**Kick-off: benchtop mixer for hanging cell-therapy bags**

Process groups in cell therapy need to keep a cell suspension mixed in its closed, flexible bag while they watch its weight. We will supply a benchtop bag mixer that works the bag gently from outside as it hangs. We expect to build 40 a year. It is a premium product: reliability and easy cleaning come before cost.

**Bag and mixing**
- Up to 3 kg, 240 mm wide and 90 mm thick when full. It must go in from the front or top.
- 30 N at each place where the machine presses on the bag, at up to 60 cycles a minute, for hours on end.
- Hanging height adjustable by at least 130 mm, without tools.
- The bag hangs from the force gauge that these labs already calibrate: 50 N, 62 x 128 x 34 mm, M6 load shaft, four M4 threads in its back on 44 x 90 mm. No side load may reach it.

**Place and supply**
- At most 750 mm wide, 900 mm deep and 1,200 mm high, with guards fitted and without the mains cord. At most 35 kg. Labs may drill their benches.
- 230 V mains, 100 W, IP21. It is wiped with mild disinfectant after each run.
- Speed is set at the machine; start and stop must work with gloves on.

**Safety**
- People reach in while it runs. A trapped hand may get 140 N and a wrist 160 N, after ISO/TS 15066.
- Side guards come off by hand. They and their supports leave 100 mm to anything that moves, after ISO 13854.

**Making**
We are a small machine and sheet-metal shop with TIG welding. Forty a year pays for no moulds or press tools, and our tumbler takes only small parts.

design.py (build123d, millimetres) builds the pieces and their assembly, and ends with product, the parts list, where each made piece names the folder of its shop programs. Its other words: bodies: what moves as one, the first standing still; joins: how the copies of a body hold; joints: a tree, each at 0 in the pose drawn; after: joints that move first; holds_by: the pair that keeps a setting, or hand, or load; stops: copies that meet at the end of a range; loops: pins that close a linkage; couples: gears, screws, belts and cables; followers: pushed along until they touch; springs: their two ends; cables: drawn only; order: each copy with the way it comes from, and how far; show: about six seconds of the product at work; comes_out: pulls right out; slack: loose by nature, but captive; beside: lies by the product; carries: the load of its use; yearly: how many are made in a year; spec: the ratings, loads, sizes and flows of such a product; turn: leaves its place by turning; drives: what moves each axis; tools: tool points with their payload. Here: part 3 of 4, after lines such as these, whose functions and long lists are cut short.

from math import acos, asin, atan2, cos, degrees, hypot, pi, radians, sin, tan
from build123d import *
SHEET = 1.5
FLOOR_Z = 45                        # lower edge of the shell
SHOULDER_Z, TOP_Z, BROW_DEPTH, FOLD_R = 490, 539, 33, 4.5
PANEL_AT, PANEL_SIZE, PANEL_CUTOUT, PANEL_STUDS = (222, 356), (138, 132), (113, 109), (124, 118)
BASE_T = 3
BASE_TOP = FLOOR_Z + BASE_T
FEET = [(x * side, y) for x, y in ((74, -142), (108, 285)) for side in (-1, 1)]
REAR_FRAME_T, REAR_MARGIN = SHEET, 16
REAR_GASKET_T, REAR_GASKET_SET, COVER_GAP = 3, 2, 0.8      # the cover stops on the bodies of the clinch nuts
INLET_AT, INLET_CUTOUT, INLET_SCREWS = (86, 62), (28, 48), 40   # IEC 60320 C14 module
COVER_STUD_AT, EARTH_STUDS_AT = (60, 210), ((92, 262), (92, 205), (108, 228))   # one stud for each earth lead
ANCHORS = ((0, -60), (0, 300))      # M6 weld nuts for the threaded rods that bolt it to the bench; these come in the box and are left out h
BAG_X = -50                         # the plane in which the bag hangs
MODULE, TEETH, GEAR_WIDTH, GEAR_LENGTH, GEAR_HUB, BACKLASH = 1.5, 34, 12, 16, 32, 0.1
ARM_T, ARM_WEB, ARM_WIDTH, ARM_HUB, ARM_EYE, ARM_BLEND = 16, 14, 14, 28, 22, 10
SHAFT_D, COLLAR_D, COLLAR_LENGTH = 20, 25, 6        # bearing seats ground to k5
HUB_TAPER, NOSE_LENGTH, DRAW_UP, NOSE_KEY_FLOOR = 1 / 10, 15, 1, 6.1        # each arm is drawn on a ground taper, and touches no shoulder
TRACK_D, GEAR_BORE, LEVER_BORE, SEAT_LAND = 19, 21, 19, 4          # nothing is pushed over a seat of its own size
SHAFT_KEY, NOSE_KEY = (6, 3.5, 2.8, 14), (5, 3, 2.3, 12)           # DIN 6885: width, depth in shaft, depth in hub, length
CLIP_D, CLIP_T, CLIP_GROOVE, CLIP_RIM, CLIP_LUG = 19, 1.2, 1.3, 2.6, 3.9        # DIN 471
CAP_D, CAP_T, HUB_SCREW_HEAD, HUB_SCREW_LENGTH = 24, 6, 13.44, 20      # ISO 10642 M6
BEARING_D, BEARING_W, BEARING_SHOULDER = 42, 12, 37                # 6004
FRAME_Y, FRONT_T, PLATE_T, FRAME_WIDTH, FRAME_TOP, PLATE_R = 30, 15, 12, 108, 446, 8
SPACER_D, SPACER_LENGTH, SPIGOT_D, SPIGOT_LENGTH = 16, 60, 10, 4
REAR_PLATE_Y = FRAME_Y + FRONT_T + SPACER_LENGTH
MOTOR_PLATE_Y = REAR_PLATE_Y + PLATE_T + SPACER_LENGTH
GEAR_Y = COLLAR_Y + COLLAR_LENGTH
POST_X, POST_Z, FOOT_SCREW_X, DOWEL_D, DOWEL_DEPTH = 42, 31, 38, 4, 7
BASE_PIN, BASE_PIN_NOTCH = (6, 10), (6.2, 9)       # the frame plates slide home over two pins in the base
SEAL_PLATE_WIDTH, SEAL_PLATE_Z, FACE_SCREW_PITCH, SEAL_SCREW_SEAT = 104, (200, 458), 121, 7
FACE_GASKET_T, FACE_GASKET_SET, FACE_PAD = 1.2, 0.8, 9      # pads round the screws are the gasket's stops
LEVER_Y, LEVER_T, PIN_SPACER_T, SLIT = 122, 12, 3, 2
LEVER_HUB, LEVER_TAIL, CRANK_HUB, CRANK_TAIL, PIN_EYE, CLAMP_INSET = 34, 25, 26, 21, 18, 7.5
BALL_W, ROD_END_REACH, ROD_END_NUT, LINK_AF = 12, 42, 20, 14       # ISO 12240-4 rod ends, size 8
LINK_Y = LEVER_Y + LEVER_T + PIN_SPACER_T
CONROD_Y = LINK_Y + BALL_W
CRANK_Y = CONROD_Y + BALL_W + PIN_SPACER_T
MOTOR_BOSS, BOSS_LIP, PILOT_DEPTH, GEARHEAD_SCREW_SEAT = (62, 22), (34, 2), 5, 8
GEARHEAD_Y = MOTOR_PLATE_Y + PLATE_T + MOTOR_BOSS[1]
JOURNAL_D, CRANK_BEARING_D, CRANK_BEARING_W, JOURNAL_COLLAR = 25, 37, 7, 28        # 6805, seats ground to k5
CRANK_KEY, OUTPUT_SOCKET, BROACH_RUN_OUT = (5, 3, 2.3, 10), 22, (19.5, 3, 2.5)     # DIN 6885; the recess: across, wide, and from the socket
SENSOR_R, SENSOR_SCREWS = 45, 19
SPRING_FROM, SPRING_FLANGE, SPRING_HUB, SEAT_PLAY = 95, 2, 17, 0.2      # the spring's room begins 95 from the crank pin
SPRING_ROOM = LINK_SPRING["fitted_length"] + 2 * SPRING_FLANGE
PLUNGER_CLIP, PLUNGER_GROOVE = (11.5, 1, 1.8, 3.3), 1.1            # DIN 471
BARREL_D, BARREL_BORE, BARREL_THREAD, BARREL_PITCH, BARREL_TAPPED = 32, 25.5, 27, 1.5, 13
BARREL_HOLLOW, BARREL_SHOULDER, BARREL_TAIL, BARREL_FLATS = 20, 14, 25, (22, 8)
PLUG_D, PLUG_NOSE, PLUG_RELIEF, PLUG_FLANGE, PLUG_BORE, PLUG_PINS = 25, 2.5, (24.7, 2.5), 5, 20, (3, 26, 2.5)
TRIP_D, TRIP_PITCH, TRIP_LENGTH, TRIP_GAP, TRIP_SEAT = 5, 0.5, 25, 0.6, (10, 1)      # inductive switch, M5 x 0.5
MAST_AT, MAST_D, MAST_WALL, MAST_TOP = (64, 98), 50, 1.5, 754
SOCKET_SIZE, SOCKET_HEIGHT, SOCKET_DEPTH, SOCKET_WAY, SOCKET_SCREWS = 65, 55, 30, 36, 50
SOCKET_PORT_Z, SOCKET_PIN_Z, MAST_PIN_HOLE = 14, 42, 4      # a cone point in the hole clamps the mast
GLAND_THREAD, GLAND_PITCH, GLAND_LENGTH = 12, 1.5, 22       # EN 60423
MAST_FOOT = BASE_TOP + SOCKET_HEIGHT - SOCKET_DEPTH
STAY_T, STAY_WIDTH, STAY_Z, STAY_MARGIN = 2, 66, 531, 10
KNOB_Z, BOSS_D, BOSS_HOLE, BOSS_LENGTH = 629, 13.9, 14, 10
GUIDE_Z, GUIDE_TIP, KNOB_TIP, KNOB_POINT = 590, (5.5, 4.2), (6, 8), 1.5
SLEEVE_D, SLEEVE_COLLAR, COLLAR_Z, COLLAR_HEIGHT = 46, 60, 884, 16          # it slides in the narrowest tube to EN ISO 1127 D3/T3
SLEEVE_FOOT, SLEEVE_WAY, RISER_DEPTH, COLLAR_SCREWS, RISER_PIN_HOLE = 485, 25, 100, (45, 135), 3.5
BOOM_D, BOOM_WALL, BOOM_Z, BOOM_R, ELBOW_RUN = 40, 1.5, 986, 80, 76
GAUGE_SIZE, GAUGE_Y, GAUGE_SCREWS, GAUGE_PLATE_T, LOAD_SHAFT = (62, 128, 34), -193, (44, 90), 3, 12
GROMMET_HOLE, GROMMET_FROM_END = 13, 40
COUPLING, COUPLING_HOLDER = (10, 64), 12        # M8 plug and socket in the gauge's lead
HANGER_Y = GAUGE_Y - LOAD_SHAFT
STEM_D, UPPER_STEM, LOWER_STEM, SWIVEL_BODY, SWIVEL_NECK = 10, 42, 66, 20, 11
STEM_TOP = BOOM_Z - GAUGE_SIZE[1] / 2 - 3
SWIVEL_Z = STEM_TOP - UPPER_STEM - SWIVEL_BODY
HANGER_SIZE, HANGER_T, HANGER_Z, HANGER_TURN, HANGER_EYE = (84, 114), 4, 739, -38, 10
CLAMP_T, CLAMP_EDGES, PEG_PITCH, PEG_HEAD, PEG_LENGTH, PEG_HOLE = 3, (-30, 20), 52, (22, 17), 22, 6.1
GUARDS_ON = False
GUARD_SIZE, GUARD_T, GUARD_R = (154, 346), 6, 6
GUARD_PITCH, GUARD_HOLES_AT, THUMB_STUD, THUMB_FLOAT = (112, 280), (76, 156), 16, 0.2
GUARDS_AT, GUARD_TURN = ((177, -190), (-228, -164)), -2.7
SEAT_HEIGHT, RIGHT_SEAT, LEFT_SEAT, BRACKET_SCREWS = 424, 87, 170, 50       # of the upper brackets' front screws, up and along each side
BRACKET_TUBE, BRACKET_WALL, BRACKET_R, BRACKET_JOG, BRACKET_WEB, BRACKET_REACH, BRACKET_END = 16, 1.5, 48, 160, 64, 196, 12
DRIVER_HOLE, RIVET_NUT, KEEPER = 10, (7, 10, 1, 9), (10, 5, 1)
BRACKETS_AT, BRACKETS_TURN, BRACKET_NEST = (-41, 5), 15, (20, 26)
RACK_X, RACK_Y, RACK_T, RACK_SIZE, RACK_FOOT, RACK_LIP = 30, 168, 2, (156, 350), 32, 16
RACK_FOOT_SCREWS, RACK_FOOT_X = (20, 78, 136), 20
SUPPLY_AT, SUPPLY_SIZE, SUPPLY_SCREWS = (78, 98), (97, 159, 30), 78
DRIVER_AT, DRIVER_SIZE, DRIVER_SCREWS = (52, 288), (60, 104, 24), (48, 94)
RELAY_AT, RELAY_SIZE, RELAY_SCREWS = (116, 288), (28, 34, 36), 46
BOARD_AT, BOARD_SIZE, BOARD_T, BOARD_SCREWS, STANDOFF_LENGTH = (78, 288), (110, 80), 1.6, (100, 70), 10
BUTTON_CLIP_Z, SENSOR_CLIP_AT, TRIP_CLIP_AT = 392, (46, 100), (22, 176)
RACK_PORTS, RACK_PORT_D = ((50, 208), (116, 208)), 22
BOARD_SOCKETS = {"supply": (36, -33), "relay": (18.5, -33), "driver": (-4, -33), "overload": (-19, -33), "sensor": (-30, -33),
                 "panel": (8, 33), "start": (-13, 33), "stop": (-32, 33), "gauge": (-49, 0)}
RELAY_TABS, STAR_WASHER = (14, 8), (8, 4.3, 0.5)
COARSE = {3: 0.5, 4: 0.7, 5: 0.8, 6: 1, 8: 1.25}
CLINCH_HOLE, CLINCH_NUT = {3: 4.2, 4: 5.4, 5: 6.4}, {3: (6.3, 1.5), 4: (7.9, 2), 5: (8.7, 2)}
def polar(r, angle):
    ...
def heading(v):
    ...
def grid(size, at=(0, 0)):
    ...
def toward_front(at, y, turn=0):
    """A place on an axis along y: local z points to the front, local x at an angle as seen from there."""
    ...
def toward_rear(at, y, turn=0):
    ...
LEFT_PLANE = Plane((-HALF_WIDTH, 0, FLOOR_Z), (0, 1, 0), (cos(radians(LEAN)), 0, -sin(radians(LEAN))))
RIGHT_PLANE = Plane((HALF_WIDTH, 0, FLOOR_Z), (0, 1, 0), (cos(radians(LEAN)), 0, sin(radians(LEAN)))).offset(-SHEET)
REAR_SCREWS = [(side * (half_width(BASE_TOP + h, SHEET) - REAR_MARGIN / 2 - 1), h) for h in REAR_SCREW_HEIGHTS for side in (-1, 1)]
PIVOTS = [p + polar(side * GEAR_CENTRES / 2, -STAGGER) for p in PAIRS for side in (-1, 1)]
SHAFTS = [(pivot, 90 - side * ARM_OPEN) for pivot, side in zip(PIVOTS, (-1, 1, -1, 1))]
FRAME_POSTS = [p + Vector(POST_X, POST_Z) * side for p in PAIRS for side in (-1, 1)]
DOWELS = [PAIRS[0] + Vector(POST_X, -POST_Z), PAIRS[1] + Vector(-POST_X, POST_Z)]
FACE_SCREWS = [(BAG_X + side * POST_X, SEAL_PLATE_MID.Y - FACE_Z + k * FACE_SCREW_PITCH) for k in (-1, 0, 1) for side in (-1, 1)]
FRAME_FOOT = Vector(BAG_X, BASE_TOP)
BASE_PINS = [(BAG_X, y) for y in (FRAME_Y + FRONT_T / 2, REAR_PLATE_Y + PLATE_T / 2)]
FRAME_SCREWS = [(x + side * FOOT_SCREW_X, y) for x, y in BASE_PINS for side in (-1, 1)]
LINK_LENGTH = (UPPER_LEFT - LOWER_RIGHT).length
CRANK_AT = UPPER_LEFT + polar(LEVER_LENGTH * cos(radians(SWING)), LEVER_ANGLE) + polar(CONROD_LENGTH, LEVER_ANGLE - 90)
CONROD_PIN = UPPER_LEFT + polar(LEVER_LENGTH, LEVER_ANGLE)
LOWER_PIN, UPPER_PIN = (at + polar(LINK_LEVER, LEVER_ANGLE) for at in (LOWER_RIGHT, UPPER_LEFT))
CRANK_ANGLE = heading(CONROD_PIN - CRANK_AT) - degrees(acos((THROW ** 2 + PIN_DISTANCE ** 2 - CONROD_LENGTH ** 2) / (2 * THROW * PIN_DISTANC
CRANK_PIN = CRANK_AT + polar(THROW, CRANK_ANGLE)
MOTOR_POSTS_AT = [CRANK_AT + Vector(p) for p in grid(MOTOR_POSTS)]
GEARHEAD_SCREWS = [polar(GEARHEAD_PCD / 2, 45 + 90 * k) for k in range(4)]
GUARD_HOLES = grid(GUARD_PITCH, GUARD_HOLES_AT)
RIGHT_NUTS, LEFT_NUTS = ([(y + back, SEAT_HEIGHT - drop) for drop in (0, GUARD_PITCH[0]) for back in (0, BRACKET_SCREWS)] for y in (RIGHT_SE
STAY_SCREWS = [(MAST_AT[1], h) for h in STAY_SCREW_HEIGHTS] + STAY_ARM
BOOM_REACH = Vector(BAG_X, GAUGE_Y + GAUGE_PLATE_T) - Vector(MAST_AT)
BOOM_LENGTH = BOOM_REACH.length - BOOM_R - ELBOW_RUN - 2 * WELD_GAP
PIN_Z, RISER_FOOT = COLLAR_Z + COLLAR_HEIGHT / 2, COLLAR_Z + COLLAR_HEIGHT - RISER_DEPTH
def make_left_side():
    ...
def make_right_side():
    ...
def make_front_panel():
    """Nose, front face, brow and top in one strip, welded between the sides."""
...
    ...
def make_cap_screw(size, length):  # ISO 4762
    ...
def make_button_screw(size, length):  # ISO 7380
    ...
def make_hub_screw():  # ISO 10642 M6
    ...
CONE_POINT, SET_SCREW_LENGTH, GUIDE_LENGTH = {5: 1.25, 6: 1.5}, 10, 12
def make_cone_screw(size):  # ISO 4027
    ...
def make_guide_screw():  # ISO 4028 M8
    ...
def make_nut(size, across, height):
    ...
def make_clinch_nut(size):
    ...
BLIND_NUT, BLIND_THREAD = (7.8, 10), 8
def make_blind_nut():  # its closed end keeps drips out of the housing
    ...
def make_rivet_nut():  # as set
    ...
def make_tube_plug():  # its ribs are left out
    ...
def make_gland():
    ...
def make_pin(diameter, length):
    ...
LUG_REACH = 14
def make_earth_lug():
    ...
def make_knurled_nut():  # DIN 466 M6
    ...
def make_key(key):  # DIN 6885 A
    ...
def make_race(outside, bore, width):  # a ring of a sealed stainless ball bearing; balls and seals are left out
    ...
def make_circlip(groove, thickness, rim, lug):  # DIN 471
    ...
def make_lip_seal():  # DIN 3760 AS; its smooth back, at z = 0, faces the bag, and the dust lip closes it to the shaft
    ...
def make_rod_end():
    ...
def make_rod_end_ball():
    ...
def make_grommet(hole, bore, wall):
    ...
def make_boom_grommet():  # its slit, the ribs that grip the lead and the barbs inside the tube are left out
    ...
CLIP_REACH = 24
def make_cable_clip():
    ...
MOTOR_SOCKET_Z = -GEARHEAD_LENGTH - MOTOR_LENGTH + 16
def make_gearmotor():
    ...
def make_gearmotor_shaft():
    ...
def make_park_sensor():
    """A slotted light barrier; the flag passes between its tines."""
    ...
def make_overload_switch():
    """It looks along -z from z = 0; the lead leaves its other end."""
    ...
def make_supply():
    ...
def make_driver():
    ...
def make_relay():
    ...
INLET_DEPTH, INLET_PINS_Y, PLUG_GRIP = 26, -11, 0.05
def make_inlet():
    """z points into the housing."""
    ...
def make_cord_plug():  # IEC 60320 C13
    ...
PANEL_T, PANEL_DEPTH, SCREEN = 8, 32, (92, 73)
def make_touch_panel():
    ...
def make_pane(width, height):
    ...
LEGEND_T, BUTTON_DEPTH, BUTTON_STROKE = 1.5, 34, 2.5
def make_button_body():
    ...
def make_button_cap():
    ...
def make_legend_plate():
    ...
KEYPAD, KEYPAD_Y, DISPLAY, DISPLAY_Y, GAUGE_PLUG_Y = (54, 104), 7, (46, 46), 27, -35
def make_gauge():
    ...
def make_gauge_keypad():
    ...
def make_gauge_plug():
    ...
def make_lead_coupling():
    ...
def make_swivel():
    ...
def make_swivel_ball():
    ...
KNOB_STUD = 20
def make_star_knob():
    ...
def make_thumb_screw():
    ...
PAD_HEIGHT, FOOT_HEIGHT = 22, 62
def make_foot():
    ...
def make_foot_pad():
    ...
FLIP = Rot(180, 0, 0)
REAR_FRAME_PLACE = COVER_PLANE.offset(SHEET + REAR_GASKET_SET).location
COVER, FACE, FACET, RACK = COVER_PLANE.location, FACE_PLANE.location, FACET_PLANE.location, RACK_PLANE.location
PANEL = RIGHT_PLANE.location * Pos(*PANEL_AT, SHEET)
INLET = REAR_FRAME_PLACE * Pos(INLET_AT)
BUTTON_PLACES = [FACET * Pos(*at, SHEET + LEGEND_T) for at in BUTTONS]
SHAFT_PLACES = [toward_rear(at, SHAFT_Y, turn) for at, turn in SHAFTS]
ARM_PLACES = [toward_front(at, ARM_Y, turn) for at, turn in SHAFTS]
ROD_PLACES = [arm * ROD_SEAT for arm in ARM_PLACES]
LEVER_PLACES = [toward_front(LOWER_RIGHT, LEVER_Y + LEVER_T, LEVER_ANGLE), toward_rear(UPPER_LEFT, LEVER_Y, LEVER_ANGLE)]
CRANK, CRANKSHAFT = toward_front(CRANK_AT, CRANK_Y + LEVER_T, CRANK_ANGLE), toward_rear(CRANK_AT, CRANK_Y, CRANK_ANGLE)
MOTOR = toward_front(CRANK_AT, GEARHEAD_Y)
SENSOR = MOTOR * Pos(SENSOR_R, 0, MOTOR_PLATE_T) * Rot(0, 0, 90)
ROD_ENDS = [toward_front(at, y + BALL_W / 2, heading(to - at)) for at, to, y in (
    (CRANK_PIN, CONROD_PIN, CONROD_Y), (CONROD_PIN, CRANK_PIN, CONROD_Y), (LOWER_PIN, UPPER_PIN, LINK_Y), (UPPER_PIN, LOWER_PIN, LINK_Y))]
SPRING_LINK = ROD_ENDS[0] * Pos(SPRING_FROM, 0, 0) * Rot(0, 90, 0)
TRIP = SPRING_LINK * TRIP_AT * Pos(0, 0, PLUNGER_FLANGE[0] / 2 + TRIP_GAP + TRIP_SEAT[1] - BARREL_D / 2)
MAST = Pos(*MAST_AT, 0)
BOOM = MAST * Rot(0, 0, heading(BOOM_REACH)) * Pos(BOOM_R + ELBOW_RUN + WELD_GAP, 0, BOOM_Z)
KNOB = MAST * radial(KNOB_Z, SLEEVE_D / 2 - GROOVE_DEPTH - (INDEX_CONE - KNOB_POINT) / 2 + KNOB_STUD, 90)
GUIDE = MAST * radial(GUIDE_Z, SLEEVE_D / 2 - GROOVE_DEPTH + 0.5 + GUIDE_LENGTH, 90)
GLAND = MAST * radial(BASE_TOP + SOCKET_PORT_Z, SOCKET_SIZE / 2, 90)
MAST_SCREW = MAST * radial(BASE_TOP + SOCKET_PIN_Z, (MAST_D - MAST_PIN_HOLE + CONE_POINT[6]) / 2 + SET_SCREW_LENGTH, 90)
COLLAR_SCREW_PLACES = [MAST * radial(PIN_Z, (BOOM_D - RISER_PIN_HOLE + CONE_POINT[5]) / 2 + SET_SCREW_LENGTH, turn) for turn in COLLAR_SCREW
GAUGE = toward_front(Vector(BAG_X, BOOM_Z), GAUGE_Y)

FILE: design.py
GAUGE_PLUG = GAUGE * Pos(-GAUGE_SIZE[0] / 2, GAUGE_PLUG_Y, LOAD_SHAFT) * Rot(0, -90, 0)
SWIVEL = Pos(BAG_X, HANGER_Y, SWIVEL_Z)
HANGER = Pos(BAG_X, HANGER_Y, HANGER_Z) * Rot(0, 0, HANGER_TURN) * Rot(90, 0, 0) * Pos(0, 0, -HANGER_T / 2)
RIGHT_SKIN, LEFT_SKIN = RIGHT_PLANE.location * Pos(0, 0, SHEET), LEFT_PLANE.location
WALL_NUTS = [RIGHT_PLANE.location * Pos(at) * FLIP for at in RIGHT_NUTS] + [LEFT_SKIN * Pos(*at, SHEET) for at in LEFT_NUTS]
if GUARDS_ON:
    SIDES, FOOT_OFF = ((RIGHT_SKIN, RIGHT_SEAT, 1), (LEFT_SKIN, LEFT_SEAT, -1)), KEEPER[2] + BRACKET_TUBE / 2
    STAND_OFF = FOOT_OFF + BRACKET_JOG + BRACKET_TUBE / 2 + RIVET_NUT[2] + GUARD_SPACER[2] + THUMB_FLOAT + GUARD_T / 2
    BRACKETS = [skin * Pos(y, SEAT_HEIGHT - drop, out * FOOT_OFF) * Rot(90 - 90 * out, 0, 180) for skin, y, out in SIDES for drop in (0, GUARD_PITCH[0])]
    GUARDS = [skin * Pos(y - BRACKET_REACH, SEAT_HEIGHT, out * STAND_OFF) * Rot(0, 0, 90) * Pos(-Vector(GUARD_HOLES[2])) for skin, y, out in SIDES]
else:
    BRACKETS = [Pos(*BRACKETS_AT, (layer + 0.5) * BRACKET_TUBE) * Rot(0, 0, 90 + BRACKETS_TURN) * Pos(k * Vector(BRACKET_NEST)) * Rot(90, 0, 0) for layer in (0, 1) for k in (0, 1)]
    GUARDS = [Pos(*at, THUMB_STUD - GUARD_T / 2) * Rot(0, 0, GUARD_TURN) * Rot(0, over, 0) for at, over in zip(GUARDS_AT, (0, 180))]
BRACKET_SCREW_PLACES = [bracket * foot * Pos(0, 0, BRACKET_WALL - BRACKET_TUBE) for bracket in BRACKETS for foot in BRACKET_FEET]
GUARD_KNOBS = [guard * Pos(hole) * Rot(0, over, 0) for guard, over in zip(GUARDS, (0, 180)) for hole in GUARD_HOLES]
SUPPLY, BOARD = RACK * Pos(*SUPPLY_AT, RACK_T), RACK * Pos(*BOARD_AT, STANDOFF_LENGTH)
DRIVER, RELAY = RACK * Pos(DRIVER_AT) * Rot(0, 180, 0), RACK * Pos(RELAY_AT) * Rot(0, 180, 0)
STUDS = [Pos(*at, FLOOR_Z) for at in EARTH_STUDS_AT] + [COVER * Pos(COVER_STUD_AT)]
LUGS = [stud * Pos(0, 0, wall + STAR_WASHER[2]) * Rot(0, 0, turn) for stud, wall, turn in zip(STUDS, (BASE_T, BASE_T, BASE_T, SHEET), (255, 270, 90, 90))]
CLIPS = [Plane((BAG_X + FRAME_WIDTH / 2, REAR_PLATE_Y + PLATE_T / 2, BUTTON_CLIP_Z), (0, 1, 0), (1, 0, 0)).location,
         *[RACK * Pos(at) * Rot(0, 0, 90) * FLIP for at in (SENSOR_CLIP_AT, TRIP_CLIP_AT)]]
GROMMET = BOOM * Pos(BOOM_LENGTH - GROMMET_FROM_END, 0, 0)


if __name__ == "__main__":
    drive_shaft, idler_shaft, gear, arm, rod = make_drive_shaft(), make_idler_shaft(), make_gear(), make_arm(), make_rod()
    spacer, lever, hub_cap, gear_sleeve, pin_spacer = make_frame_spacer(), make_lever(), make_hub_cap(), make_gear_sleeve(), make_pin_spacer()
    peg, guard, guard_spacer, thumb_screw, knurled_nut = make_hanger_peg(), make_guard_panel(), make_guard_spacer(), make_thumb_screw(), make_knurled_nut()
    inner_ring, outer_ring, seal = make_race(27, SHAFT_D, BEARING_W), make_race(BEARING_D, 27.1, BEARING_W), make_lip_seal()
    crank_inner_ring, crank_outer_ring = make_race(28.8, JOURNAL_D, CRANK_BEARING_W), make_race(CRANK_BEARING_D, 28.9, CRANK_BEARING_W)
    blind_nut, rivet_nut, tube_plug, keeper, m6_nut = make_blind_nut(), make_rivet_nut(), make_tube_plug(), bush(*KEEPER), make_nut(6, 10, 5.2)
    circlip, spring_seat, boss, bracket = make_circlip(CLIP_D, CLIP_T, CLIP_RIM, CLIP_LUG), make_spring_seat(), make_knob_boss(), make_guard_bracket()
    shaft_key, nose_key, rod_end, rod_end_ball = make_key(SHAFT_KEY), make_key(NOSE_KEY), make_rod_end(), make_rod_end_ball()
    foot, foot_pad, legend, button_cap, button_body = make_foot(), make_foot_pad(), make_legend_plate(), make_button_cap(), make_button_body()
    m8_nut, thin_nut, m4_nut, button_nut = make_nut(8, 13, 6.8), make_nut(8, 13, 4), make_nut(4, 7, 3.2), make_nut(22, 26, 3)
    m3_clinch, m4_clinch, m5_clinch, standoff, lug = make_clinch_nut(3), make_clinch_nut(4), make_clinch_nut(5), bush(CLINCH_HOLE[3], 3, STANDOFF_LENGTH), make_earth_lug()
    dowel, base_pin, stud, port, hub_screw = make_pin(DOWEL_D, 16), make_pin(*BASE_PIN), make_pin(4, 15), make_grommet(RACK_PORT_D, 16, RACK_T), make_hub_screw()
    collar_screw, earth_nut, star_washer, cable_clip = make_cone_screw(5), make_nut(4, 7, 5), bush(*STAR_WASHER), make_cable_clip()
    cap = {size: make_cap_screw(*size) for size in ((3, 8), (4, 10), (5, 25), (5, 30), (5, 35), (6, 30), (8, 25), (8, 40))}
    button = {size: make_button_screw(*size) for size in ((3, 5), (3, 6), (3, 8), (4, 6), (4, 10), (5, 10), (5, 12), (6, 16), (6, 20))}
    bearing_places = [toward_rear(at, y) for y in (FRAME_Y, REAR_PLATE_Y) for at in PIVOTS]
    clamp_screw = lambda hub, tail: Pos(CLAMP_INSET - tail, hub / 2, LEVER_T / 2) * Rot(-90, 0, 0)
    along_link = lambda distance: Pos(distance, 0, 0) * Rot(0, 90, 0) * Rot(0, 0, 90)

    assembly = Compound(children=[
        Pos(0, 0, FLOOR_Z) * make_base_plate(),  # Base plate-1
        LEFT_PLANE.location * make_left_side(),  # Left side-1
        RIGHT_PLANE.location * make_right_side(),  # Right side-1
        Location() * make_front_panel(),  # Front panel-1
        Location() * make_nose_skirt(),  # Nose skirt-1
        FACET * make_button_facet(),  # Button facet-1
        REAR_FRAME_PLACE * make_rear_frame(),  # Rear frame-1
        COVER * Pos(0, 0, SHEET + REAR_GASKET_SET - REAR_GASKET_T) * make_rear_gasket(),  # Rear gasket-1
        COVER * make_rear_cover(),  # Rear cover-1

        *[COVER * Pos(at) * FLIP * button[4, 6] for at in REAR_SCREWS],  # Cover screw
        *[REAR_FRAME_PLACE * Pos(at) * FLIP * m4_clinch for at in REAR_SCREWS],  # Clinch nut M4
        *[Pos(*at, PAD_HEIGHT) * foot for at in FEET],  # Levelling foot
        *[Pos(at) * foot_pad for at in FEET],  # Foot pad
        *[Pos(*at, FLOOR_Z) * FLIP * m8_nut for at in FEET],  # Foot nut
        *[Pos(*at, BASE_TOP) * m8_nut for at in FEET],  # Weld nut
        *[Pos(*at, BASE_TOP) * m6_nut for at in ANCHORS],  # Anchor nut

        toward_front(FRAME_FOOT, FRAME_Y + FRONT_T) * make_front_frame_plate(),  # Front frame plate-1
        toward_front(FRAME_FOOT, REAR_PLATE_Y + PLATE_T) * make_rear_frame_plate(),  # Rear frame plate-1
        MOTOR * make_motor_plate(),  # Motor plate-1
        SEAL_PLACE * make_seal_plate(),  # Seal plate-1
        FACE * Pos(0, 0, -SHEET - FACE_GASKET_SET) * make_face_gasket(),  # Face gasket-1
        *[Pos(*at, FLOOR_Z) * base_pin for at in BASE_PINS],  # Base pin
        *[toward_front(at, REAR_PLATE_Y - SPACER_LENGTH / 2) * spacer for at in FRAME_POSTS],  # Frame spacer
        *[toward_front(at, MOTOR_PLATE_Y - SPACER_LENGTH / 2) * spacer for at in MOTOR_POSTS_AT],  # Frame spacer
        *[toward_front(at, FRAME_Y + 10) * dowel for at in DOWELS],  # Dowel
        *[toward_front(at, FRAME_Y - SEAL_SCREW_SEAT) * cap[6, 30] for at in FRAME_POSTS],  # Seal plate screw
        *[toward_rear(at, REAR_PLATE_Y + PLATE_T) * button[6, 20] for at in FRAME_POSTS],  # Spacer screw
        *[toward_front(at, REAR_PLATE_Y) * button[6, 20] for at in MOTOR_POSTS_AT],  # Spacer screw
        *[toward_rear(at, MOTOR_PLATE_Y + PLATE_T) * button[6, 20] for at in MOTOR_POSTS_AT],  # Spacer screw
        *[Pos(*at, FLOOR_Z) * FLIP * button[6, 16] for at in FRAME_SCREWS + grid((SOCKET_SCREWS, SOCKET_SCREWS), MAST_AT)],  # Base screw
        FACE * make_face_plate(),  # Face plate-1
        *[FACE * Pos(*at, SHEET) * button[4, 10] for at in FACE_SCREWS],  # Face screw

        *[SHAFT_PLACES[k] * drive_shaft for k in (1, 2)],  # Drive shaft
        *[SHAFT_PLACES[k] * idler_shaft for k in (0, 3)],  # Idler shaft
        *[place * inner_ring for place in bearing_places],  # Bearing inner ring
        *[place * outer_ring for place in bearing_places],  # Bearing outer ring
        *[toward_rear(at, y, turn) * circlip for y in (FRAME_Y - CLIP_T, REAR_PLATE_Y + BEARING_W) for at, turn in SHAFTS],  # Circlip
        *[toward_rear(at, FRAME_Y - top) * seal for at, top in zip(PIVOTS, SEAL_TOPS)],  # Lip seal
        *[toward_rear(at, GEAR_Y, turn) * gear for at, turn in SHAFTS],  # Gear
        *[toward_rear(at, GEAR_Y + GEAR_LENGTH) * gear_sleeve for at in PIVOTS],  # Gear sleeve
        *[place * Pos(GEAR_BORE / 2 - SHAFT_KEY[1], 0, GEAR_KEY_AT) * shaft_key for place in SHAFT_PLACES],  # Shaft key
        *[SHAFT_PLACES[k] * Pos(LEVER_BORE / 2 - SHAFT_KEY[1], 0, LEVER_KEY_AT) * shaft_key for k in (1, 2)],  # Shaft key
        *[place * Pos(NOSE_KEY_FLOOR, 0, NOSE_KEY_AT) * nose_key for place in SHAFT_PLACES],  # Arm key
        *[place * arm for place in ARM_PLACES],  # Arm
        *[place * rod for place in ROD_PLACES],  # Rod
        *[place * Pos(0, 0, ARM_T) * hub_cap for place in ARM_PLACES],  # Hub cap
        *[place * Pos(0, 0, ARM_T + CAP_T) * hub_screw for place in ARM_PLACES],  # Hub screw

        MOTOR * make_gearmotor(),  # Gearmotor-1
        MOTOR * Rot(0, 0, CRANK_ANGLE) * make_gearmotor_shaft(),  # Gearmotor shaft-1
        *[MOTOR * Pos(at.X, at.Y, MOTOR_PLATE_T - GEARHEAD_SCREW_SEAT) * cap[5, 35] for at in GEARHEAD_SCREWS],  # Gearhead screw
        CRANKSHAFT * make_crankshaft(),  # Crankshaft-1
        CRANKSHAFT * Pos(CRANK_KEYSEAT[1], 0, CRANK_KEYSEAT[0]) * make_key(CRANK_KEY),  # Crank key-1
        *[toward_rear(CRANK_AT, y) * crank_inner_ring for y in CRANK_BEARINGS_Y],  # Crank bearing inner ring
        *[toward_rear(CRANK_AT, y) * crank_outer_ring for y in CRANK_BEARINGS_Y],  # Crank bearing outer ring
        toward_rear(CRANK_AT, GEARHEAD_Y - PILOT_DEPTH) * make_bearing_ring(),  # Bearing ring-1
        SENSOR * make_park_sensor(),  # Park sensor-1
        *[SENSOR * Pos(side * SENSOR_SCREWS / 2, 0, 3) * cap[3, 8] for side in (-1, 1)],  # Sensor screw
        CRANK * make_crank(),  # Crank-1
        CRANK * clamp_screw(CRANK_HUB, CRANK_TAIL) * cap[5, 25],  # Crank clamp screw-1
        *[place * lever for place in LEVER_PLACES],  # Lever
        *[place * clamp_screw(LEVER_HUB, LEVER_TAIL) * cap[5, 30] for place in LEVER_PLACES],  # Lever clamp screw
        SPRING_LINK * make_connecting_rod(),  # Connecting rod-1
        SPRING_LINK * make_spring_barrel(),  # Spring barrel-1
        SPRING_LINK * make_barrel_plug(),  # Barrel plug-1
        *[place * spring_seat for place in (SPRING_LINK, SPRING_LINK * Pos(0, 0, SPRING_ROOM) * FLIP)],  # Spring seat
        SPRING_LINK * Pos(0, 0, SPRING_FLANGE) * make_link_spring(),  # Link spring-1
        SPRING_LINK * Pos(0, 0, -PLUNGER_CLIP[1]) * make_circlip(*PLUNGER_CLIP),  # Plunger circlip-1
        SPRING_LINK * Pos(0, 0, SPRING_ROOM) * make_plunger_collar(),  # Plunger collar-1
        SPRING_LINK * Pos(0, 0, SPRING_ROOM + PLUNGER_COLLAR_T) * hub_screw,  # Plunger screw-1
        TRIP * make_overload_switch(),  # Overload switch-1
        SPRING_LINK * TRIP_AT * make_nut(TRIP_D, 8, 2.5),  # Switch nut-1
        ROD_ENDS[2] * along_link(LINK_LENGTH / 2) * make_parallel_link(),  # Parallel link-1
        *[place * rod_end for place in ROD_ENDS],  # Rod end
        *[place * rod_end_ball for place in ROD_ENDS],  # Rod end ball
        *[place * along_link(ROD_END_NUT) * thin_nut for place in ROD_ENDS],  # Lock nut
        *[toward_rear(at, y - PIN_SPACER_T) * pin_spacer for at, y in ((CRANK_PIN, CRANK_Y), (LOWER_PIN, LINK_Y), (UPPER_PIN, LINK_Y))],  # Pin spacer
        *[place * cap[8, 25] for place in (toward_front(CRANK_PIN, CONROD_Y), toward_rear(LOWER_PIN, CONROD_Y), toward_rear(UPPER_PIN, CONROD_Y))],  # Pin screw
        toward_rear(CONROD_PIN, LEVER_Y + LEVER_T) * make_long_pin_spacer(),  # Long pin spacer-1
        toward_rear(CONROD_PIN, CONROD_Y + BALL_W) * cap[8, 40],  # Long pin screw-1

        MAST * Pos(0, 0, BASE_TOP) * make_mast_socket(),  # Mast socket-1
        GLAND * make_gland(),  # Lead gland-1
        MAST * Pos(0, 0, MAST_FOOT) * make_mast(),  # Mast-1
        MAST_SCREW * make_cone_screw(6),  # Mast screw-1
        MAST * Pos(0, 0, MAST_FOOT) * make_mast_spring(),  # Mast spring-1
        Location() * make_mast_stay(),  # Mast stay-1
        *[RIGHT_SKIN * Pos(at) * button[5, 10] for at in STAY_SCREWS],  # Stay screw
        STAY_CLAMP * Pos(0, 0, -STAY_T) * FLIP * button[5, 12],  # Mast clamp screw-1
        MAST * Pos(0, 0, TOP_Z) * make_mast_ring(),  # Mast ring-1
        *[MAST * radial(z, MAST_D / 2 - MAST_WALL + 0.5, 90) * boss for z in (KNOB_Z, GUIDE_Z)],  # Knob boss
        GUIDE * make_guide_screw(),  # Guide screw-1
        KNOB * make_star_knob(),  # Star knob-1
        MAST * Pos(0, 0, SLEEVE_FOOT) * make_mast_sleeve(),  # Mast sleeve-1
        *[place * collar_screw for place in COLLAR_SCREW_PLACES],  # Collar screw
        MAST * Pos(0, 0, SLEEVE_FOOT) * bush(SLEEVE_WAY + PLUG_GRIP, COUPLING[0] - PLUG_GRIP, COUPLING_HOLDER),  # Coupling holder-1
        MAST * Pos(0, 0, SLEEVE_FOOT) * make_lead_coupling(),  # Lead coupling-1
        MAST * Pos(0, 0, RISER_FOOT) * Rot(0, 0, heading(BOOM_REACH)) * make_riser(),  # Riser-1
        BOOM * make_boom(),  # Boom-1
        GROMMET * make_boom_grommet(),  # Boom grommet-1
        GAUGE * Pos(0, 0, -GAUGE_PLATE_T) * make_gauge_plate(),  # Gauge plate-1
        GAUGE * make_gauge(),  # Force gauge-1
        GAUGE * Pos(0, 0, GAUGE_SIZE[2] - 0.6) * make_gauge_keypad(),  # Gauge keypad-1
        GAUGE * Pos(0, DISPLAY_Y, GAUGE_SIZE[2] - 0.6) * make_pane(*DISPLAY),  # Gauge display-1
        GAUGE_PLUG * make_gauge_plug(),  # Gauge plug-1
        *[GAUGE * Pos(*at, -GAUGE_PLATE_T) * FLIP * cap[4, 10] for at in grid(GAUGE_SCREWS)],  # Gauge screw
        Pos(BAG_X, HANGER_Y, STEM_TOP) * make_upper_stem(),  # Upper stem-1
        SWIVEL * make_swivel(),  # Swivel-1
        SWIVEL * make_swivel_ball(),  # Swivel ball-1
        SWIVEL * Pos(0, 0, -SWIVEL_NECK) * make_lower_stem(),  # Lower stem-1
        HANGER * make_hanger_plate(),  # Hanger plate-1
        HANGER * Pos(0, 0, HANGER_T) * make_clamp_plate(),  # Clamp plate-1
        *[HANGER * Pos(side * PEG_PITCH / 2, 0, 0) * peg for side in (-1, 1)],  # Hanger peg
        *[HANGER * Pos(side * PEG_PITCH / 2, 0, HANGER_T + CLAMP_T) * knurled_nut for side in (-1, 1)],  # Knurled nut

        PANEL * make_touch_panel(),  # Touch panel-1
        PANEL * Pos(0, 0, PANEL_T - 1) * make_pane(*SCREEN),  # Touch screen-1
        *[PANEL * Pos(*at, -SHEET) * FLIP * m4_nut for at in grid(PANEL_STUDS)],  # Panel nut
        BUTTON_PLACES[0] * button_body,  # Start button-1
        BUTTON_PLACES[1] * button_body,  # Stop button-1
        BUTTON_PLACES[0] * Pos(0, 0, 1 + BUTTON_STROKE) * button_cap,  # Start cap-1
        BUTTON_PLACES[1] * Pos(0, 0, 1 + BUTTON_STROKE) * button_cap,  # Stop cap-1
        *[place * Pos(0, 0, -LEGEND_T) * legend for place in BUTTON_PLACES],  # Legend plate
        *[place * Pos(0, 0, -LEGEND_T - SHEET) * FLIP * button_nut for place in BUTTON_PLACES],  # Button nut
        INLET * make_inlet(),  # Mains inlet-1
        INLET * Pos(0, INLET_PINS_Y, -3) * make_cord_plug(),  # Cord plug-1
        *[INLET * Pos(side * INLET_SCREWS / 2, 0, -3) * FLIP * button[3, 8] for side in (-1, 1)],  # Inlet screw
        *[place * stud for place in STUDS],  # Earth stud
        *[place * lug for place in LUGS],  # Earth lug
        *[place * Pos(0, 0, -STAR_WASHER[2]) * star_washer for place in LUGS],  # Star washer
        *[place * Pos(0, 0, 0.8) * earth_nut for place in LUGS],  # Earth nut

        RACK * make_electronics_plate(),  # Electronics plate-1
        *[RACK * Pos(*at, RACK_T) * m3_clinch for at in RACK_NUTS],  # Clinch nut M3
        *[INLET * Pos(side * INLET_SCREWS / 2, 0, REAR_FRAME_T) * m3_clinch for side in (-1, 1)],  # Clinch nut M3
        *[Pos(RACK_X + RACK_FOOT_X, RACK_Y + y, BASE_TOP + RACK_T) * m5_clinch for y in RACK_FOOT_SCREWS],  # Clinch nut M5
        *[RIGHT_PLANE.location * Pos(*at, -STAY_T) * FLIP * m5_clinch for at in STAY_SCREWS],  # Clinch nut M5
        STAY_CLAMP * m5_clinch,  # Clinch nut M5-9
        *[Pos(RACK_X + RACK_FOOT_X, RACK_Y + y, FLOOR_Z) * FLIP * button[5, 10] for y in RACK_FOOT_SCREWS],  # Rack screw
        *[RACK * Pos(at) * standoff for at in grid(BOARD_SCREWS, BOARD_AT)],  # Standoff
        *[RACK * Pos(*at, RACK_T / 2) * port for at in RACK_PORTS],  # Grommet
        *[place * cable_clip for place in CLIPS],  # Cable clip
        SUPPLY * make_supply(),  # Power supply-1
        DRIVER * make_driver(),  # Motor driver-1
        RELAY * make_relay(),  # Stop relay-1
        BOARD * make_controller_board(),  # Controller board-1
        *[RACK * Pos(at) * FLIP * button[3, 5] for at in SUPPLY_HOLES],  # Supply screw
        *[RACK * Pos(*at, -2) * FLIP * button[3, 6] for at in RACK_NUTS],  # Unit screw
        *[BOARD * Pos(*at, BOARD_T) * button[3, 6] for at in grid(BOARD_SCREWS)],  # Board screw

        *[place * guard for place in GUARDS],  # Guard panel
        *[place * Pos(0, 0, GUARD_T / 2) * thumb_screw for place in GUARD_KNOBS],  # Thumb screw
        *[place * Pos(0, 0, -GUARD_T / 2 - THUMB_FLOAT - GUARD_SPACER[2]) * guard_spacer for place in GUARD_KNOBS],  # Guard spacer
        *[place * bracket for place in BRACKETS],  # Guard bracket
        *[place * at * rivet_nut for place in BRACKETS for at in BRACKET_NUTS],  # Bracket nut
        *[place * at * tube_plug for place in BRACKETS for at in BRACKET_ENDS],  # Bracket plug
        *[place * button[5, 10] for place in BRACKET_SCREW_PLACES],  # Bracket screw
        *[place * Pos(0, 0, -BRACKET_WALL - KEEPER[2]) * keeper for place in BRACKET_SCREW_PLACES],  # Retaining washer
        *[place * blind_nut for place in WALL_NUTS],  # Wall nut
    ])


# ================================================================ product
def copies(name, *numbers):
    return [f"{name}-{n}" for n in numbers]


def every(name, count):
    return copies(name, *range(1, count + 1))


def spot(place, x=0, y=0, z=0):
    return (place * Pos(x, y, z)).position


def way(place, x=0, y=0, z=1):
    return list(spot(place, x, y, z) - place.position)


def axis_at(at, y):
    return {"at": [at.X, y, at.Y], "axis": [0, -1, 0]}


def run(diameter, corners, body="frame", radius=None):
    """A cable's way through its corners, each rounded to at least three and a half diameters."""
    corners = [Vector(c) for c in corners]
    points = [[body, list(corners[0]), list((corners[1] - corners[0]).normalized())]]
    for k, (before, bend, after) in enumerate(zip(corners, corners[1:], corners[2:])):
        into, out = (bend - before).normalized(), (after - bend).normalized()
        reach = (radius or {}).get(k + 1, 3.5 * diameter) * tan(radians(into.get_angle(out)) / 2)
        points += [[body, list(bend - into * reach), list(into)], [body, list(bend + out * reach), list(out)]]
    return points + [[body, list(corners[-1]), points[-1][2]]]


def cable(diameter, colour, *corners):
    return {"d": diameter, "finish": f"{colour} plastic", "through": run(diameter, corners)}


def leaving(place, length):
    """Start and first corner of a cable that leaves a terminal along its z."""
    return place.position, spot(place, z=length)


def arriving(place, length):
    return leaving(place, length)[::-1]


def board_socket(name, pin=0):
    return BOARD * Pos(BOARD_SOCKETS[name][0] + pin, BOARD_SOCKETS[name][1], BOARD_T)


def port_way(number, across, up, right_x, left_x):
    y, z = RACK_Y + RACK_PORTS[number][0] + across, BASE_TOP + RACK_PORTS[number][1] + up
    return (right_x, y, z), (left_x, y, z)


PLUS_1, PLUS_2, MINUS_1, MINUS_2, EARTH, NEUTRAL, LIVE = [SUPPLY * Pos(9.5 * k, SUPPLY_SIZE[1] / 2 - 7, 16) for k in range(-3, 4)]
INLET_TABS = [INLET * Pos(9 * k, 12, INLET_DEPTH + 8) for k in (-1, 0, 1)]
LUG_ENDS = [lug * Pos(LUG_REACH, 0, 1.8) * Rot(0, 90, 0) for lug in LUGS]
driver_terminal = lambda across, end: DRIVER * Pos(across, end * (DRIVER_SIZE[1] / 2 - 8), 19)
relay_tab = lambda side, row: RELAY * Pos(RELAY_TABS[0] * side / 2, RELAY_TABS[1] * (row - 1.5), RELAY_SIZE[2] + 7)     # rows: power, read-back, hold, coil
RELAY_LEADS = [(side, row) for row in (3, 2, 1) for side in (1, -1)]
motor_socket = lambda side: MOTOR * Pos(9 * side, 40, MOTOR_SOCKET_Z) * Rot(-90, 0, 0)
SENSOR_SOCKET, PANEL_SOCKET = SENSOR * Pos(0, -9, 6) * Rot(90, 0, 0), PANEL * Pos(30, 25, -PANEL_DEPTH - 3) * Rot(90, 0, 0)
button_socket = lambda number, side: BUTTON_PLACES[number] * Pos(3 * side, 0, -BUTTON_DEPTH) * FLIP
through_clip = lambda number, along, across=0: tuple(spot(CLIPS[number], along, across, CLIP_REACH))
START_WAY = [(28, 68, 450), through_clip(0, -22, 4), through_clip(0, 9, 4), (60, 140, 410)]     # a twin lead for each contact or lamp
STOP_WAY = [(28, 66, 388), through_clip(0, 9, -4), (58, 140, 384)]
CORD_TAIL = INLET * Pos(0, INLET_PINS_Y, -53) * FLIP

TRIP_BEND = spot(TRIP, z=TRIP_LENGTH + 12)
TRIP_LEAD = (run(3, [spot(TRIP, z=TRIP_LENGTH), TRIP_BEND, TRIP_BEND - Vector(0, 0, 20)], "barrel")
             + run(3, [(TRIP_BEND.X, TRIP_BEND.Y, 215), (TRIP_BEND.X, TRIP_BEND.Y, 185), through_clip(2, -39), through_clip(2, 18),
                       *port_way(0, 0, -6, 78, -6)[::-1], *arriving(board_socket("overload"), 36)], radius={1: 20, 2: 20}))

COIL_R, COIL_PITCH, COIL_TOP, COIL_TURNS, LEAD_SAG = 12, 10, 285, 18, 50        # 1370 of lead in the coil
GAUGE_LEAD = run(4, [spot(GAUGE_PLUG, z=12), spot(GAUGE_PLUG, z=27), spot(GAUGE_PLUG, z=27) - Vector(0, 0, LEAD_SAG), spot(GROMMET, z=GAUGE_PLUG_Y - LEAD_SAG),
                     GROMMET.position, (*MAST_AT, BOOM_Z), (*MAST_AT, SLEEVE_FOOT + COUPLING[1] / 2)], "boom", {2: 30, 3: 45, 5: BOOM_R})
MAST_LEAD = ([["boom", [*MAST_AT, SLEEVE_FOOT - COUPLING[1] / 2], [0, 0, -1]], ["frame", [*MAST_AT, COIL_TOP + 30], [0, 0, -1]]]
             + [["frame", list(Vector(*MAST_AT, COIL_TOP - COIL_PITCH * k / 4) + polar(COIL_R, 90 * k)), list((polar(COIL_R, 90 * k + 90) - Vector(0, 0, COIL_PITCH / 2 / pi)).normalized())]
                for k in range(4 * COIL_TURNS)]
             + run(4, [(*MAST_AT, 85), (*MAST_AT, BASE_TOP + SOCKET_PORT_Z), spot(GLAND, z=GLAND_LENGTH + 16), spot(GLAND, z=GLAND_LENGTH + 16) + Vector(0, 0, 250),
                       *arriving(board_socket("gauge"), 24)]))

FRONT, REAR, UP, DOWN, LEFT, RIGHT = [0, -1, 0], [0, 1, 0], [0, 0, 1], [0, 0, -1], [-1, 0, 0], [1, 0, 0]


def put(names, side, travel):
    return {"put": [names] if isinstance(names, str) else names, "from": side, "travel": travel}


def through_back(group, *moves):
    return {"put": [group], "path": [*moves, [0, 340, 0]]}


SHAFT_NAMES = ["Idler shaft-1", "Drive shaft-1", "Drive shaft-2", "Idler shaft-2"]
ARM_NAMES = every("Arm", 4)

def rocker(k):
    n = k + 1
    return ([SHAFT_NAMES[k], ARM_NAMES[k]] + copies("Bearing inner ring", n, n + 4) + copies("Circlip", n, n + 4)
            + [f"{name}-{n}" for name in ("Gear", "Gear sleeve", "Shaft key", "Arm key", "Rod", "Hub cap", "Hub screw")])


def bearing(n, name="Bearing"):
    return [f"{name} inner ring-{n}", f"{name} outer ring-{n}"]


def shaft_group(k):
    return {"group": f"shaft {k + 1}", "steps": [{"put": [SHAFT_NAMES[k]]}, put(bearing(k + 1), FRONT, 70), put(f"Circlip-{k + 1}", FRONT, 55),
                                                 put(f"Shaft key-{k + 1}", way(SHAFT_PLACES[k], 1, 0, 0), 10)]}


def link_groups(name, steps, ends):
    return [*[{"group": f"rod end {n}", "steps": [{"put": [f"Rod end-{n}", f"Rod end ball-{n}"]}, put(f"Lock nut-{n}", way(ROD_ENDS[n - 1], 1, 0, 0), 25)]} for n in ends],
            {"group": name, "steps": [*steps, *[put(f"@rod end {n}", way(ROD_ENDS[n - 1], -1, 0, 0), 22) for n in ends]]}]


def made(folder, material, finish, *threads):
    return {"folder": folder, "material": material, "finish": finish, **({"threads": list(threads)} if threads else {})}


def bought(name, material, finish, grams, *threads, **more):
    return {"bought": name, "material": material, "finish": finish, "grams": grams, **({"threads": list(threads)} if threads else {}), **more}


def standard(name):
    return {"bought": name, "finish": "stainless steel"}


def thread(male, size, start, end, pitch=None):
    return {"male": male, "d": size, "pitch": pitch or COARSE[size], "from": list(start), "to": list(end)}


V2A, V4A, ALU, STEEL, ACETAL = "stainless steel 304", "stainless steel 316", "aluminium 6061-T6", "steel C45", "acetal (POM)"
SHEET_ALU, TUBE_ALU, BRASS, SPRING_STEEL = "aluminium 5052-H32", "aluminium 6061-T4", "brass C360", "spring steel"
STAINLESS, ANODISED, BLACK, WHITE = "stainless steel", "aluminium", "black plastic", "white plastic"
GEARMOTOR = "brushless DC geared motor 24 V 60 W with 50:1 planetary gearhead, 6 N m at 60 rpm, 60 mm frame, shaft 14 x 25, radial load 400 N"
GAUGE_UNIT, PANEL_UNIT = "digital force gauge 50 N with RS-232, 5 V 0.1 A", "touch panel 4.5 inch 24 V 4 W with RS-232"
START_UNIT, STOP_UNIT = "lit push button 22 mm, green, 1 NO, 24 V 2 A", "push button 22 mm, red, 2 NC, 24 V 2 A"
FOOT_UNIT, SWIVEL_UNIT, ROD_END_UNIT = "levelling foot M8 x 35 with rubber pad 25", "axial ball joint M6, stainless", "rod end SA8 ISO 12240-4, stainless, PTFE-lined"
BUTTON_THREAD = thread(True, 22, (0, 0, -1), (0, 0, -14), 1)
NUTS, CLAMP_OPEN = ("left nut", "right nut"), 4
STAY_NUTS, ALONG_LINK, DOWN_LINK = copies("Clinch nut M5", 4, 5, 6, 7, 8), way(SPRING_LINK), way(SPRING_LINK, z=-1)
LINK_AT_REST = {"overload pull": 0, "overload push": 0}
SHELL = ["Base plate-1", "Left side-1", "Right side-1", "Front panel-1", "Nose skirt-1", "Button facet-1", "Rear frame-1"]
SEAMS = ((0, 1), (0, 2), (0, 4), (0, 6), (1, 3), (2, 3), (3, 4), (1, 4), (2, 4), (3, 5), (2, 5), (1, 6), (2, 6), (3, 6))   # TIG, ground flush

product = {
    "name": "Benchtop bag mixer",
    "yearly": 40,
    "pieces": {
        "Base plate": made("base_plate", V2A, STAINLESS),
        "Left side": made("left_side", V2A, STAINLESS),
        "Right side": made("right_side", V2A, STAINLESS),
        "Front panel": made("front_panel", V2A, STAINLESS),
        "Nose skirt": made("nose_skirt", V2A, STAINLESS),
        "Button facet": made("button_facet", V2A, STAINLESS),
        "Face plate": made("face_plate", V2A, STAINLESS),
        "Rear frame": made("rear_frame", V2A, STAINLESS),
        "Rear cover": made("rear_cover", SHEET_ALU, ANODISED),
        "Rear gasket": made("rear_gasket", "foam", "grey rubber"),
        "Face gasket": made("face_gasket", "foam", "grey rubber"),
        "Front frame plate": made("front_frame_plate", ALU, ANODISED),
        "Rear frame plate": made("rear_frame_plate", ALU, ANODISED),
        "Motor plate": made("motor_plate", ALU, ANODISED),
        "Seal plate": made("seal_plate", ALU, ANODISED),
        "Frame spacer": made("frame_spacer", ALU, ANODISED),
        "Drive shaft": made("drive_shaft", V4A, STAINLESS),
        "Idler shaft": made("idler_shaft", V4A, STAINLESS),
        "Gear": made("gear", STEEL, "blackened steel"),
        "Gear sleeve": made("gear_sleeve", ALU, ANODISED),
        "Lever": made("lever", STEEL, "nickel"),
        "Crank": made("crank", STEEL, "nickel"),
        "Crankshaft": made("crankshaft", STEEL, "blackened steel"),
        "Bearing ring": made("bearing_ring", ALU, ANODISED),
        "Pin spacer": made("pin_spacer", V2A, STAINLESS),
        "Long pin spacer": made("long_pin_spacer", V2A, STAINLESS),
        "Connecting rod": made("connecting_rod", V2A, STAINLESS),
        "Plunger collar": made("plunger_collar", STEEL, "nickel"),
        "Spring barrel": made("spring_barrel", ALU, ANODISED, thread(False, BARREL_THREAD, (0, 0, -BARREL_TAPPED), (0, 0, 0), BARREL_PITCH),
                              thread(False, TRIP_D, TRIP_AT.position, spot(TRIP_AT, z=TRIP_SEAT[1] + (BARREL_HOLLOW - BARREL_D) / 2), TRIP_PITCH)),
        "Barrel plug": made("barrel_plug", V2A, STAINLESS, thread(True, BARREL_THREAD, (0, 0, -PLUG_NOSE), (0, 0, PLUG_RELIEF[1] - BARREL_TAPPED), BARREL_PITCH)),
        "Spring seat": made("spring_seat", BRASS, "brass"),
        "Link spring": made("link_spring", SPRING_STEEL, "steel"),
        "Parallel link": made("parallel_link", ALU, ANODISED),
        "Arm": made("arm", V4A, STAINLESS),
        "Rod": made("rod", V4A, STAINLESS),
        "Hub cap": made("hub_cap", V4A, STAINLESS),
        "Mast socket": made("mast_socket", ALU, ANODISED, thread(False, GLAND_THREAD, (0, SOCKET_SIZE / 2, SOCKET_PORT_Z), (0, SOCKET_WAY / 2, SOCKET_PORT_Z), GLAND_PITCH)),
        "Mast": made("mast", V2A, STAINLESS),
        "Mast spring": made("mast_spring", SPRING_STEEL, "zinc steel"),
        "Mast stay": made("mast_stay", V2A, STAINLESS),
        "Knob boss": made("knob_boss", V2A, STAINLESS),
        "Mast ring": made("mast_ring", ACETAL, WHITE),
        "Mast sleeve": made("mast_sleeve", ACETAL, WHITE, *[thread(False, 5, place.position, spot(place, z=(SLEEVE_BORE - SLEEVE_COLLAR) / 2)) for place in COLLAR_HOLES]),
        "Riser": made("riser", V2A, STAINLESS),
        "Boom": made("boom", V2A, STAINLESS),
        "Gauge plate": made("gauge_plate", V2A, STAINLESS),
        "Upper stem": made("upper_stem", V4A, STAINLESS, thread(True, 6, (0, 0, -UPPER_STEM - STEM_RELIEF[1]), (0, 0, -UPPER_STEM - STEM_STUD))),
        "Lower stem": made("lower_stem", V4A, STAINLESS),
        "Hanger plate": made("hanger_plate", V4A, STAINLESS),
        "Clamp plate": made("clamp_plate", V4A, STAINLESS),
        "Hanger peg": made("hanger_peg", V4A, STAINLESS, thread(True, 6, (0, 0, HANGER_T), (0, 0, PEG_LENGTH))),
        "Guard panel": made("guard_panel", "acrylic", "clear"),
        "Guard spacer": made("guard_spacer", V2A, STAINLESS),
        "Guard bracket": made("guard_bracket", TUBE_ALU, ANODISED),
        "Electronics plate": made("electronics_plate", SHEET_ALU, ANODISED),
        "Controller board": made("controller_board", "FR4", "green plastic"),

        "Gearmotor": bought(GEARMOTOR, "steel", "dark grey paint", 1750, *[thread(False, 5, at, (at.X, at.Y, -12)) for at in GEARHEAD_SCREWS]),
        "Gearmotor shaft": bought(GEARMOTOR, "steel", "steel", 70),
        "Park sensor": bought("slotted optical switch 5 mm, 24 V, NPN, with plug", "PBT", BLACK, 4),
        "Bearing inner ring": standard("BEARING 6004"),
        "Bearing outer ring": standard("BEARING 6004"),
        "Crank bearing inner ring": standard("BEARING 6805"),
        "Crank bearing outer ring": standard("BEARING 6805"),
        "Overload switch": bought("inductive proximity switch M5x0.5, 24 V, PNP, NO, 100 mA, range 1.5 mm, with drag-chain lead", V2A, STAINLESS, 3,
                                  thread(True, TRIP_D, (0, 0, 0), (0, 0, TRIP_LENGTH - 5), TRIP_PITCH)),
        "Lead gland": {"bought": "GLAND M12", "finish": "grey plastic"},
        "Lip seal": bought("shaft seal DIN 3760 AS 19x30x7 FKM", "rubber FKM", "black rubber", 6),
        "Circlip": bought("circlip DIN 471 20x1.2", "stainless spring steel 301", STAINLESS, 1.4, flexible=True),
        "Plunger circlip": bought("circlip DIN 471 12x1", "stainless spring steel 301", STAINLESS, 0.5, flexible=True),
        "Collar screw": bought("set screw with cone point ISO 4027 M5x10", V2A, STAINLESS, 1, thread(True, 5, (0, 0, 0), (0, 0, 2 - SET_SCREW_LENGTH))),
        "Mast screw": bought("set screw with cone point ISO 4027 M6x10", V2A, STAINLESS, 1.4, thread(True, 6, (0, 0, 0), (0, 0, 2.3 - SET_SCREW_LENGTH))),
        "Guide screw": bought("set screw with dog point ISO 4028 M8x12", V2A, STAINLESS, 3, thread(True, 8, (0, 0, 0), (0, 0, GUIDE_TIP[1] - GUIDE_LENGTH))),
        "Star washer": bought("serrated lock washer DIN 6798 A 4.3", "stainless spring steel 301", STAINLESS, 0.15),
        "Shaft key": bought("parallel key DIN 6885 A 6x6x14", V4A, STAINLESS, 3.6),
        "Arm key": bought("parallel key DIN 6885 A 5x5x12", V4A, STAINLESS, 2),
        "Crank key": bought("parallel key DIN 6885 A 5x5x10", STEEL, "steel", 1.7),
        "Wall nut": bought("blind self-clinching nut M5, hardened stainless", "stainless steel 420", STAINLESS, 2.8, thread(False, 5, (0, 0, -0.9), (0, 0, BLIND_THREAD))),
        "Bracket nut": bought("rivet nut M5 with flat head, hole 7", "aluminium", ANODISED, 0.7, thread(False, 5, (0, 0, RIVET_NUT[2]), (0, 0, -RIVET_NUT[3]))),
        "Bracket plug": bought("ribbed plug for square tube 16 x 16 x 1.5", "LDPE", BLACK, 1),
        "Retaining washer": bought("threaded retaining washer M5, 10 x 1", "PA6", WHITE, 0.1, thread(False, 5, (0, 0, 0), (0, 0, KEEPER[2]))),
        "Rod end": bought(ROD_END_UNIT, V2A, STAINLESS, 30, thread(True, 8, (17, 0, 0), (ROD_END_REACH, 0, 0))),
        "Rod end ball": bought(ROD_END_UNIT, "stainless steel 420", "chrome", 10),
        "Force gauge": bought(GAUGE_UNIT, "aluminium", "light grey paint", 425, *[thread(False, 4, (*at, 0), (*at, 8)) for at in grid(GAUGE_SCREWS)],
                              thread(True, 6, (0, -GAUGE_SIZE[1] / 2 - 3, LOAD_SHAFT), (0, -GAUGE_SIZE[1] / 2 - 11, LOAD_SHAFT))),
        "Gauge keypad": bought(GAUGE_UNIT, "PET", BLACK, 5),
        "Gauge display": bought(GAUGE_UNIT, "glass", "#6fa3c7 plastic", 6),
        "Gauge plug": bought("moulded plug of the gauge lead, 4-pole, keyed", "PVC", BLACK, 3),
        "Lead coupling": bought("moulded plug and socket M8, 4-pole, keyed, 30 V 3 A", "TPU", BLACK, 14),
        "Coupling holder": bought("split rubber bush 10 x 25 x 12", "rubber EPDM", "black rubber", 6),
        "Swivel": bought(SWIVEL_UNIT, V2A, "blackened steel", 28, thread(False, 6, (0, 0, SWIVEL_BODY), (0, 0, SWIVEL_BODY - 11))),
        "Swivel ball": bought(SWIVEL_UNIT, V2A, STAINLESS, 11, thread(True, 6, (0, 0, -SWIVEL_NECK), (0, 0, -SWIVEL_NECK - 8))),
        "Star knob": bought("flat star knob 40 mm, stud M8 x 20 with plain cone point", "bakelite", BLACK, 40, thread(True, 8, (0, 0, 0), (0, 0, KNOB_TIP[1] - KNOB_STUD))),
        "Thumb screw": bought("knurled thumb screw M5 x 16, plastic head 16", "PA6", BLACK, 5, thread(True, 5, (0, 0, 0), (0, 0, -THUMB_STUD))),
        "Levelling foot": bought(FOOT_UNIT, V2A, STAINLESS, 30, thread(True, 8, (0, 0, 6), (0, 0, FOOT_HEIGHT - PAD_HEIGHT))),
        "Foot pad": bought(FOOT_UNIT, "rubber NBR", "black rubber", 12),
        "Touch panel": bought(PANEL_UNIT, "PC-ABS", BLACK, 330, *[thread(True, 4, (*at, 0), (*at, -10)) for at in grid(PANEL_STUDS)]),
        "Touch screen": bought(PANEL_UNIT, "glass", "#8a90a3 plastic", 18),
        "Start button": bought(START_UNIT, "PA6", BLACK, 20, BUTTON_THREAD),
        "Start cap": bought(START_UNIT, "PC", "#10d030 plastic", 3),
        "Stop button": bought(STOP_UNIT, "PA6", BLACK, 20, BUTTON_THREAD),
        "Stop cap": bought(STOP_UNIT, "PC", "#8c0c18 plastic", 3),
        "Legend plate": bought("legend plate 30 x 52 for 22 mm buttons", "ABS", BLACK, 2),
        "Button nut": bought("ring nut M22x1", "brass", "nickel", 5, thread(False, 22, (0, 0, 0), (0, 0, 3), 1)),
        "Mains inlet": bought("mains inlet IEC 60320 C14 250 V 10 A with two-pole switch and fuse T3.15A", "PA6 V0", BLACK, 45),
        "Cord plug": bought("mains cord with connector IEC 60320 C13, 250 V 10 A", "PVC", BLACK, 40),
        "Power supply": bought("enclosed power supply 100-240 V to 24 V 6.5 A 150 W", "aluminium", ANODISED, 480,
                               *[thread(False, 3, (0, side * SUPPLY_SCREWS / 2, 0), (0, side * SUPPLY_SCREWS / 2, 5)) for side in (-1, 1)]),
        "Motor driver": bought("brushless motor driver 24 V 6 A with current limit, current monitor output and brake input", "aluminium", "black paint", 160),
        "Stop relay": bought("relay with forcibly guided contacts, 2 NO and 1 NC, coil 24 V 0.7 W, 8 A", "PBT", "#d8b020 plastic", 55),
        "Grommet": bought("rubber grommet 16 x 22 x 2", "rubber EPDM", "black rubber", 2),
        "Boom grommet": bought("split strain relief grommet for 4 mm cable, hole 13", "rubber EPDM", "black rubber", 1),
        "Cable clip": bought("self-adhesive stand-off cable clip, 24 mm", "PA6", WHITE, 2),
        "Earth lug": bought("crimp ring terminal M4, 1.5 mm2", "copper", "tin", 1),

        **{name: standard(size) for name, size in {
            "Cover screw": "ISO7380 M4x6", "Face screw": "ISO7380 M4x10", "Bracket screw": "ISO7380 M5x10", "Base screw": "ISO7380 M6x16",
            "Mast clamp screw": "ISO7380 M5x12", "Stay screw": "ISO7380 M5x10", "Rack screw": "ISO7380 M5x10", "Inlet screw": "ISO7380 M3x8", "Supply screw": "ISO7380 M3x5",
            "Unit screw": "ISO7380 M3x6", "Board screw": "ISO7380 M3x6", "Seal plate screw": "ISO4762 M6x30", "Spacer screw": "ISO7380 M6x20",
            "Gearhead screw": "ISO4762 M5x35", "Sensor screw": "ISO4762 M3x8", "Crank clamp screw": "ISO4762 M5x25", "Lever clamp screw": "ISO4762 M5x30",
            "Pin screw": "ISO4762 M8x25", "Long pin screw": "ISO4762 M8x40", "Gauge screw": "ISO4762 M4x10", "Hub screw": "ISO10642 M6x20",
            "Foot nut": "ISO4032 M8", "Lock nut": "ISO4035 M8", "Panel nut": "ISO4032 M4", "Earth nut": "ISO10511 M4", "Knurled nut": "DIN466 M6",
            "Weld nut": "ISO4032 M8", "Base pin": "ISO2338 6x10", "Clinch nut M4": "CLINCH M4", "Anchor nut": "ISO4032 M6", "Plunger screw": "ISO10642 M6x20", "Switch nut": "ISO4035 M5x0.5",
            "Clinch nut M3": "CLINCH M3", "Clinch nut M5": "CLINCH M5", "Standoff": "STANDOFF M3x10", "Earth stud": "STUD M4x15", "Dowel": "ISO2338 4x16"}.items()},
    },
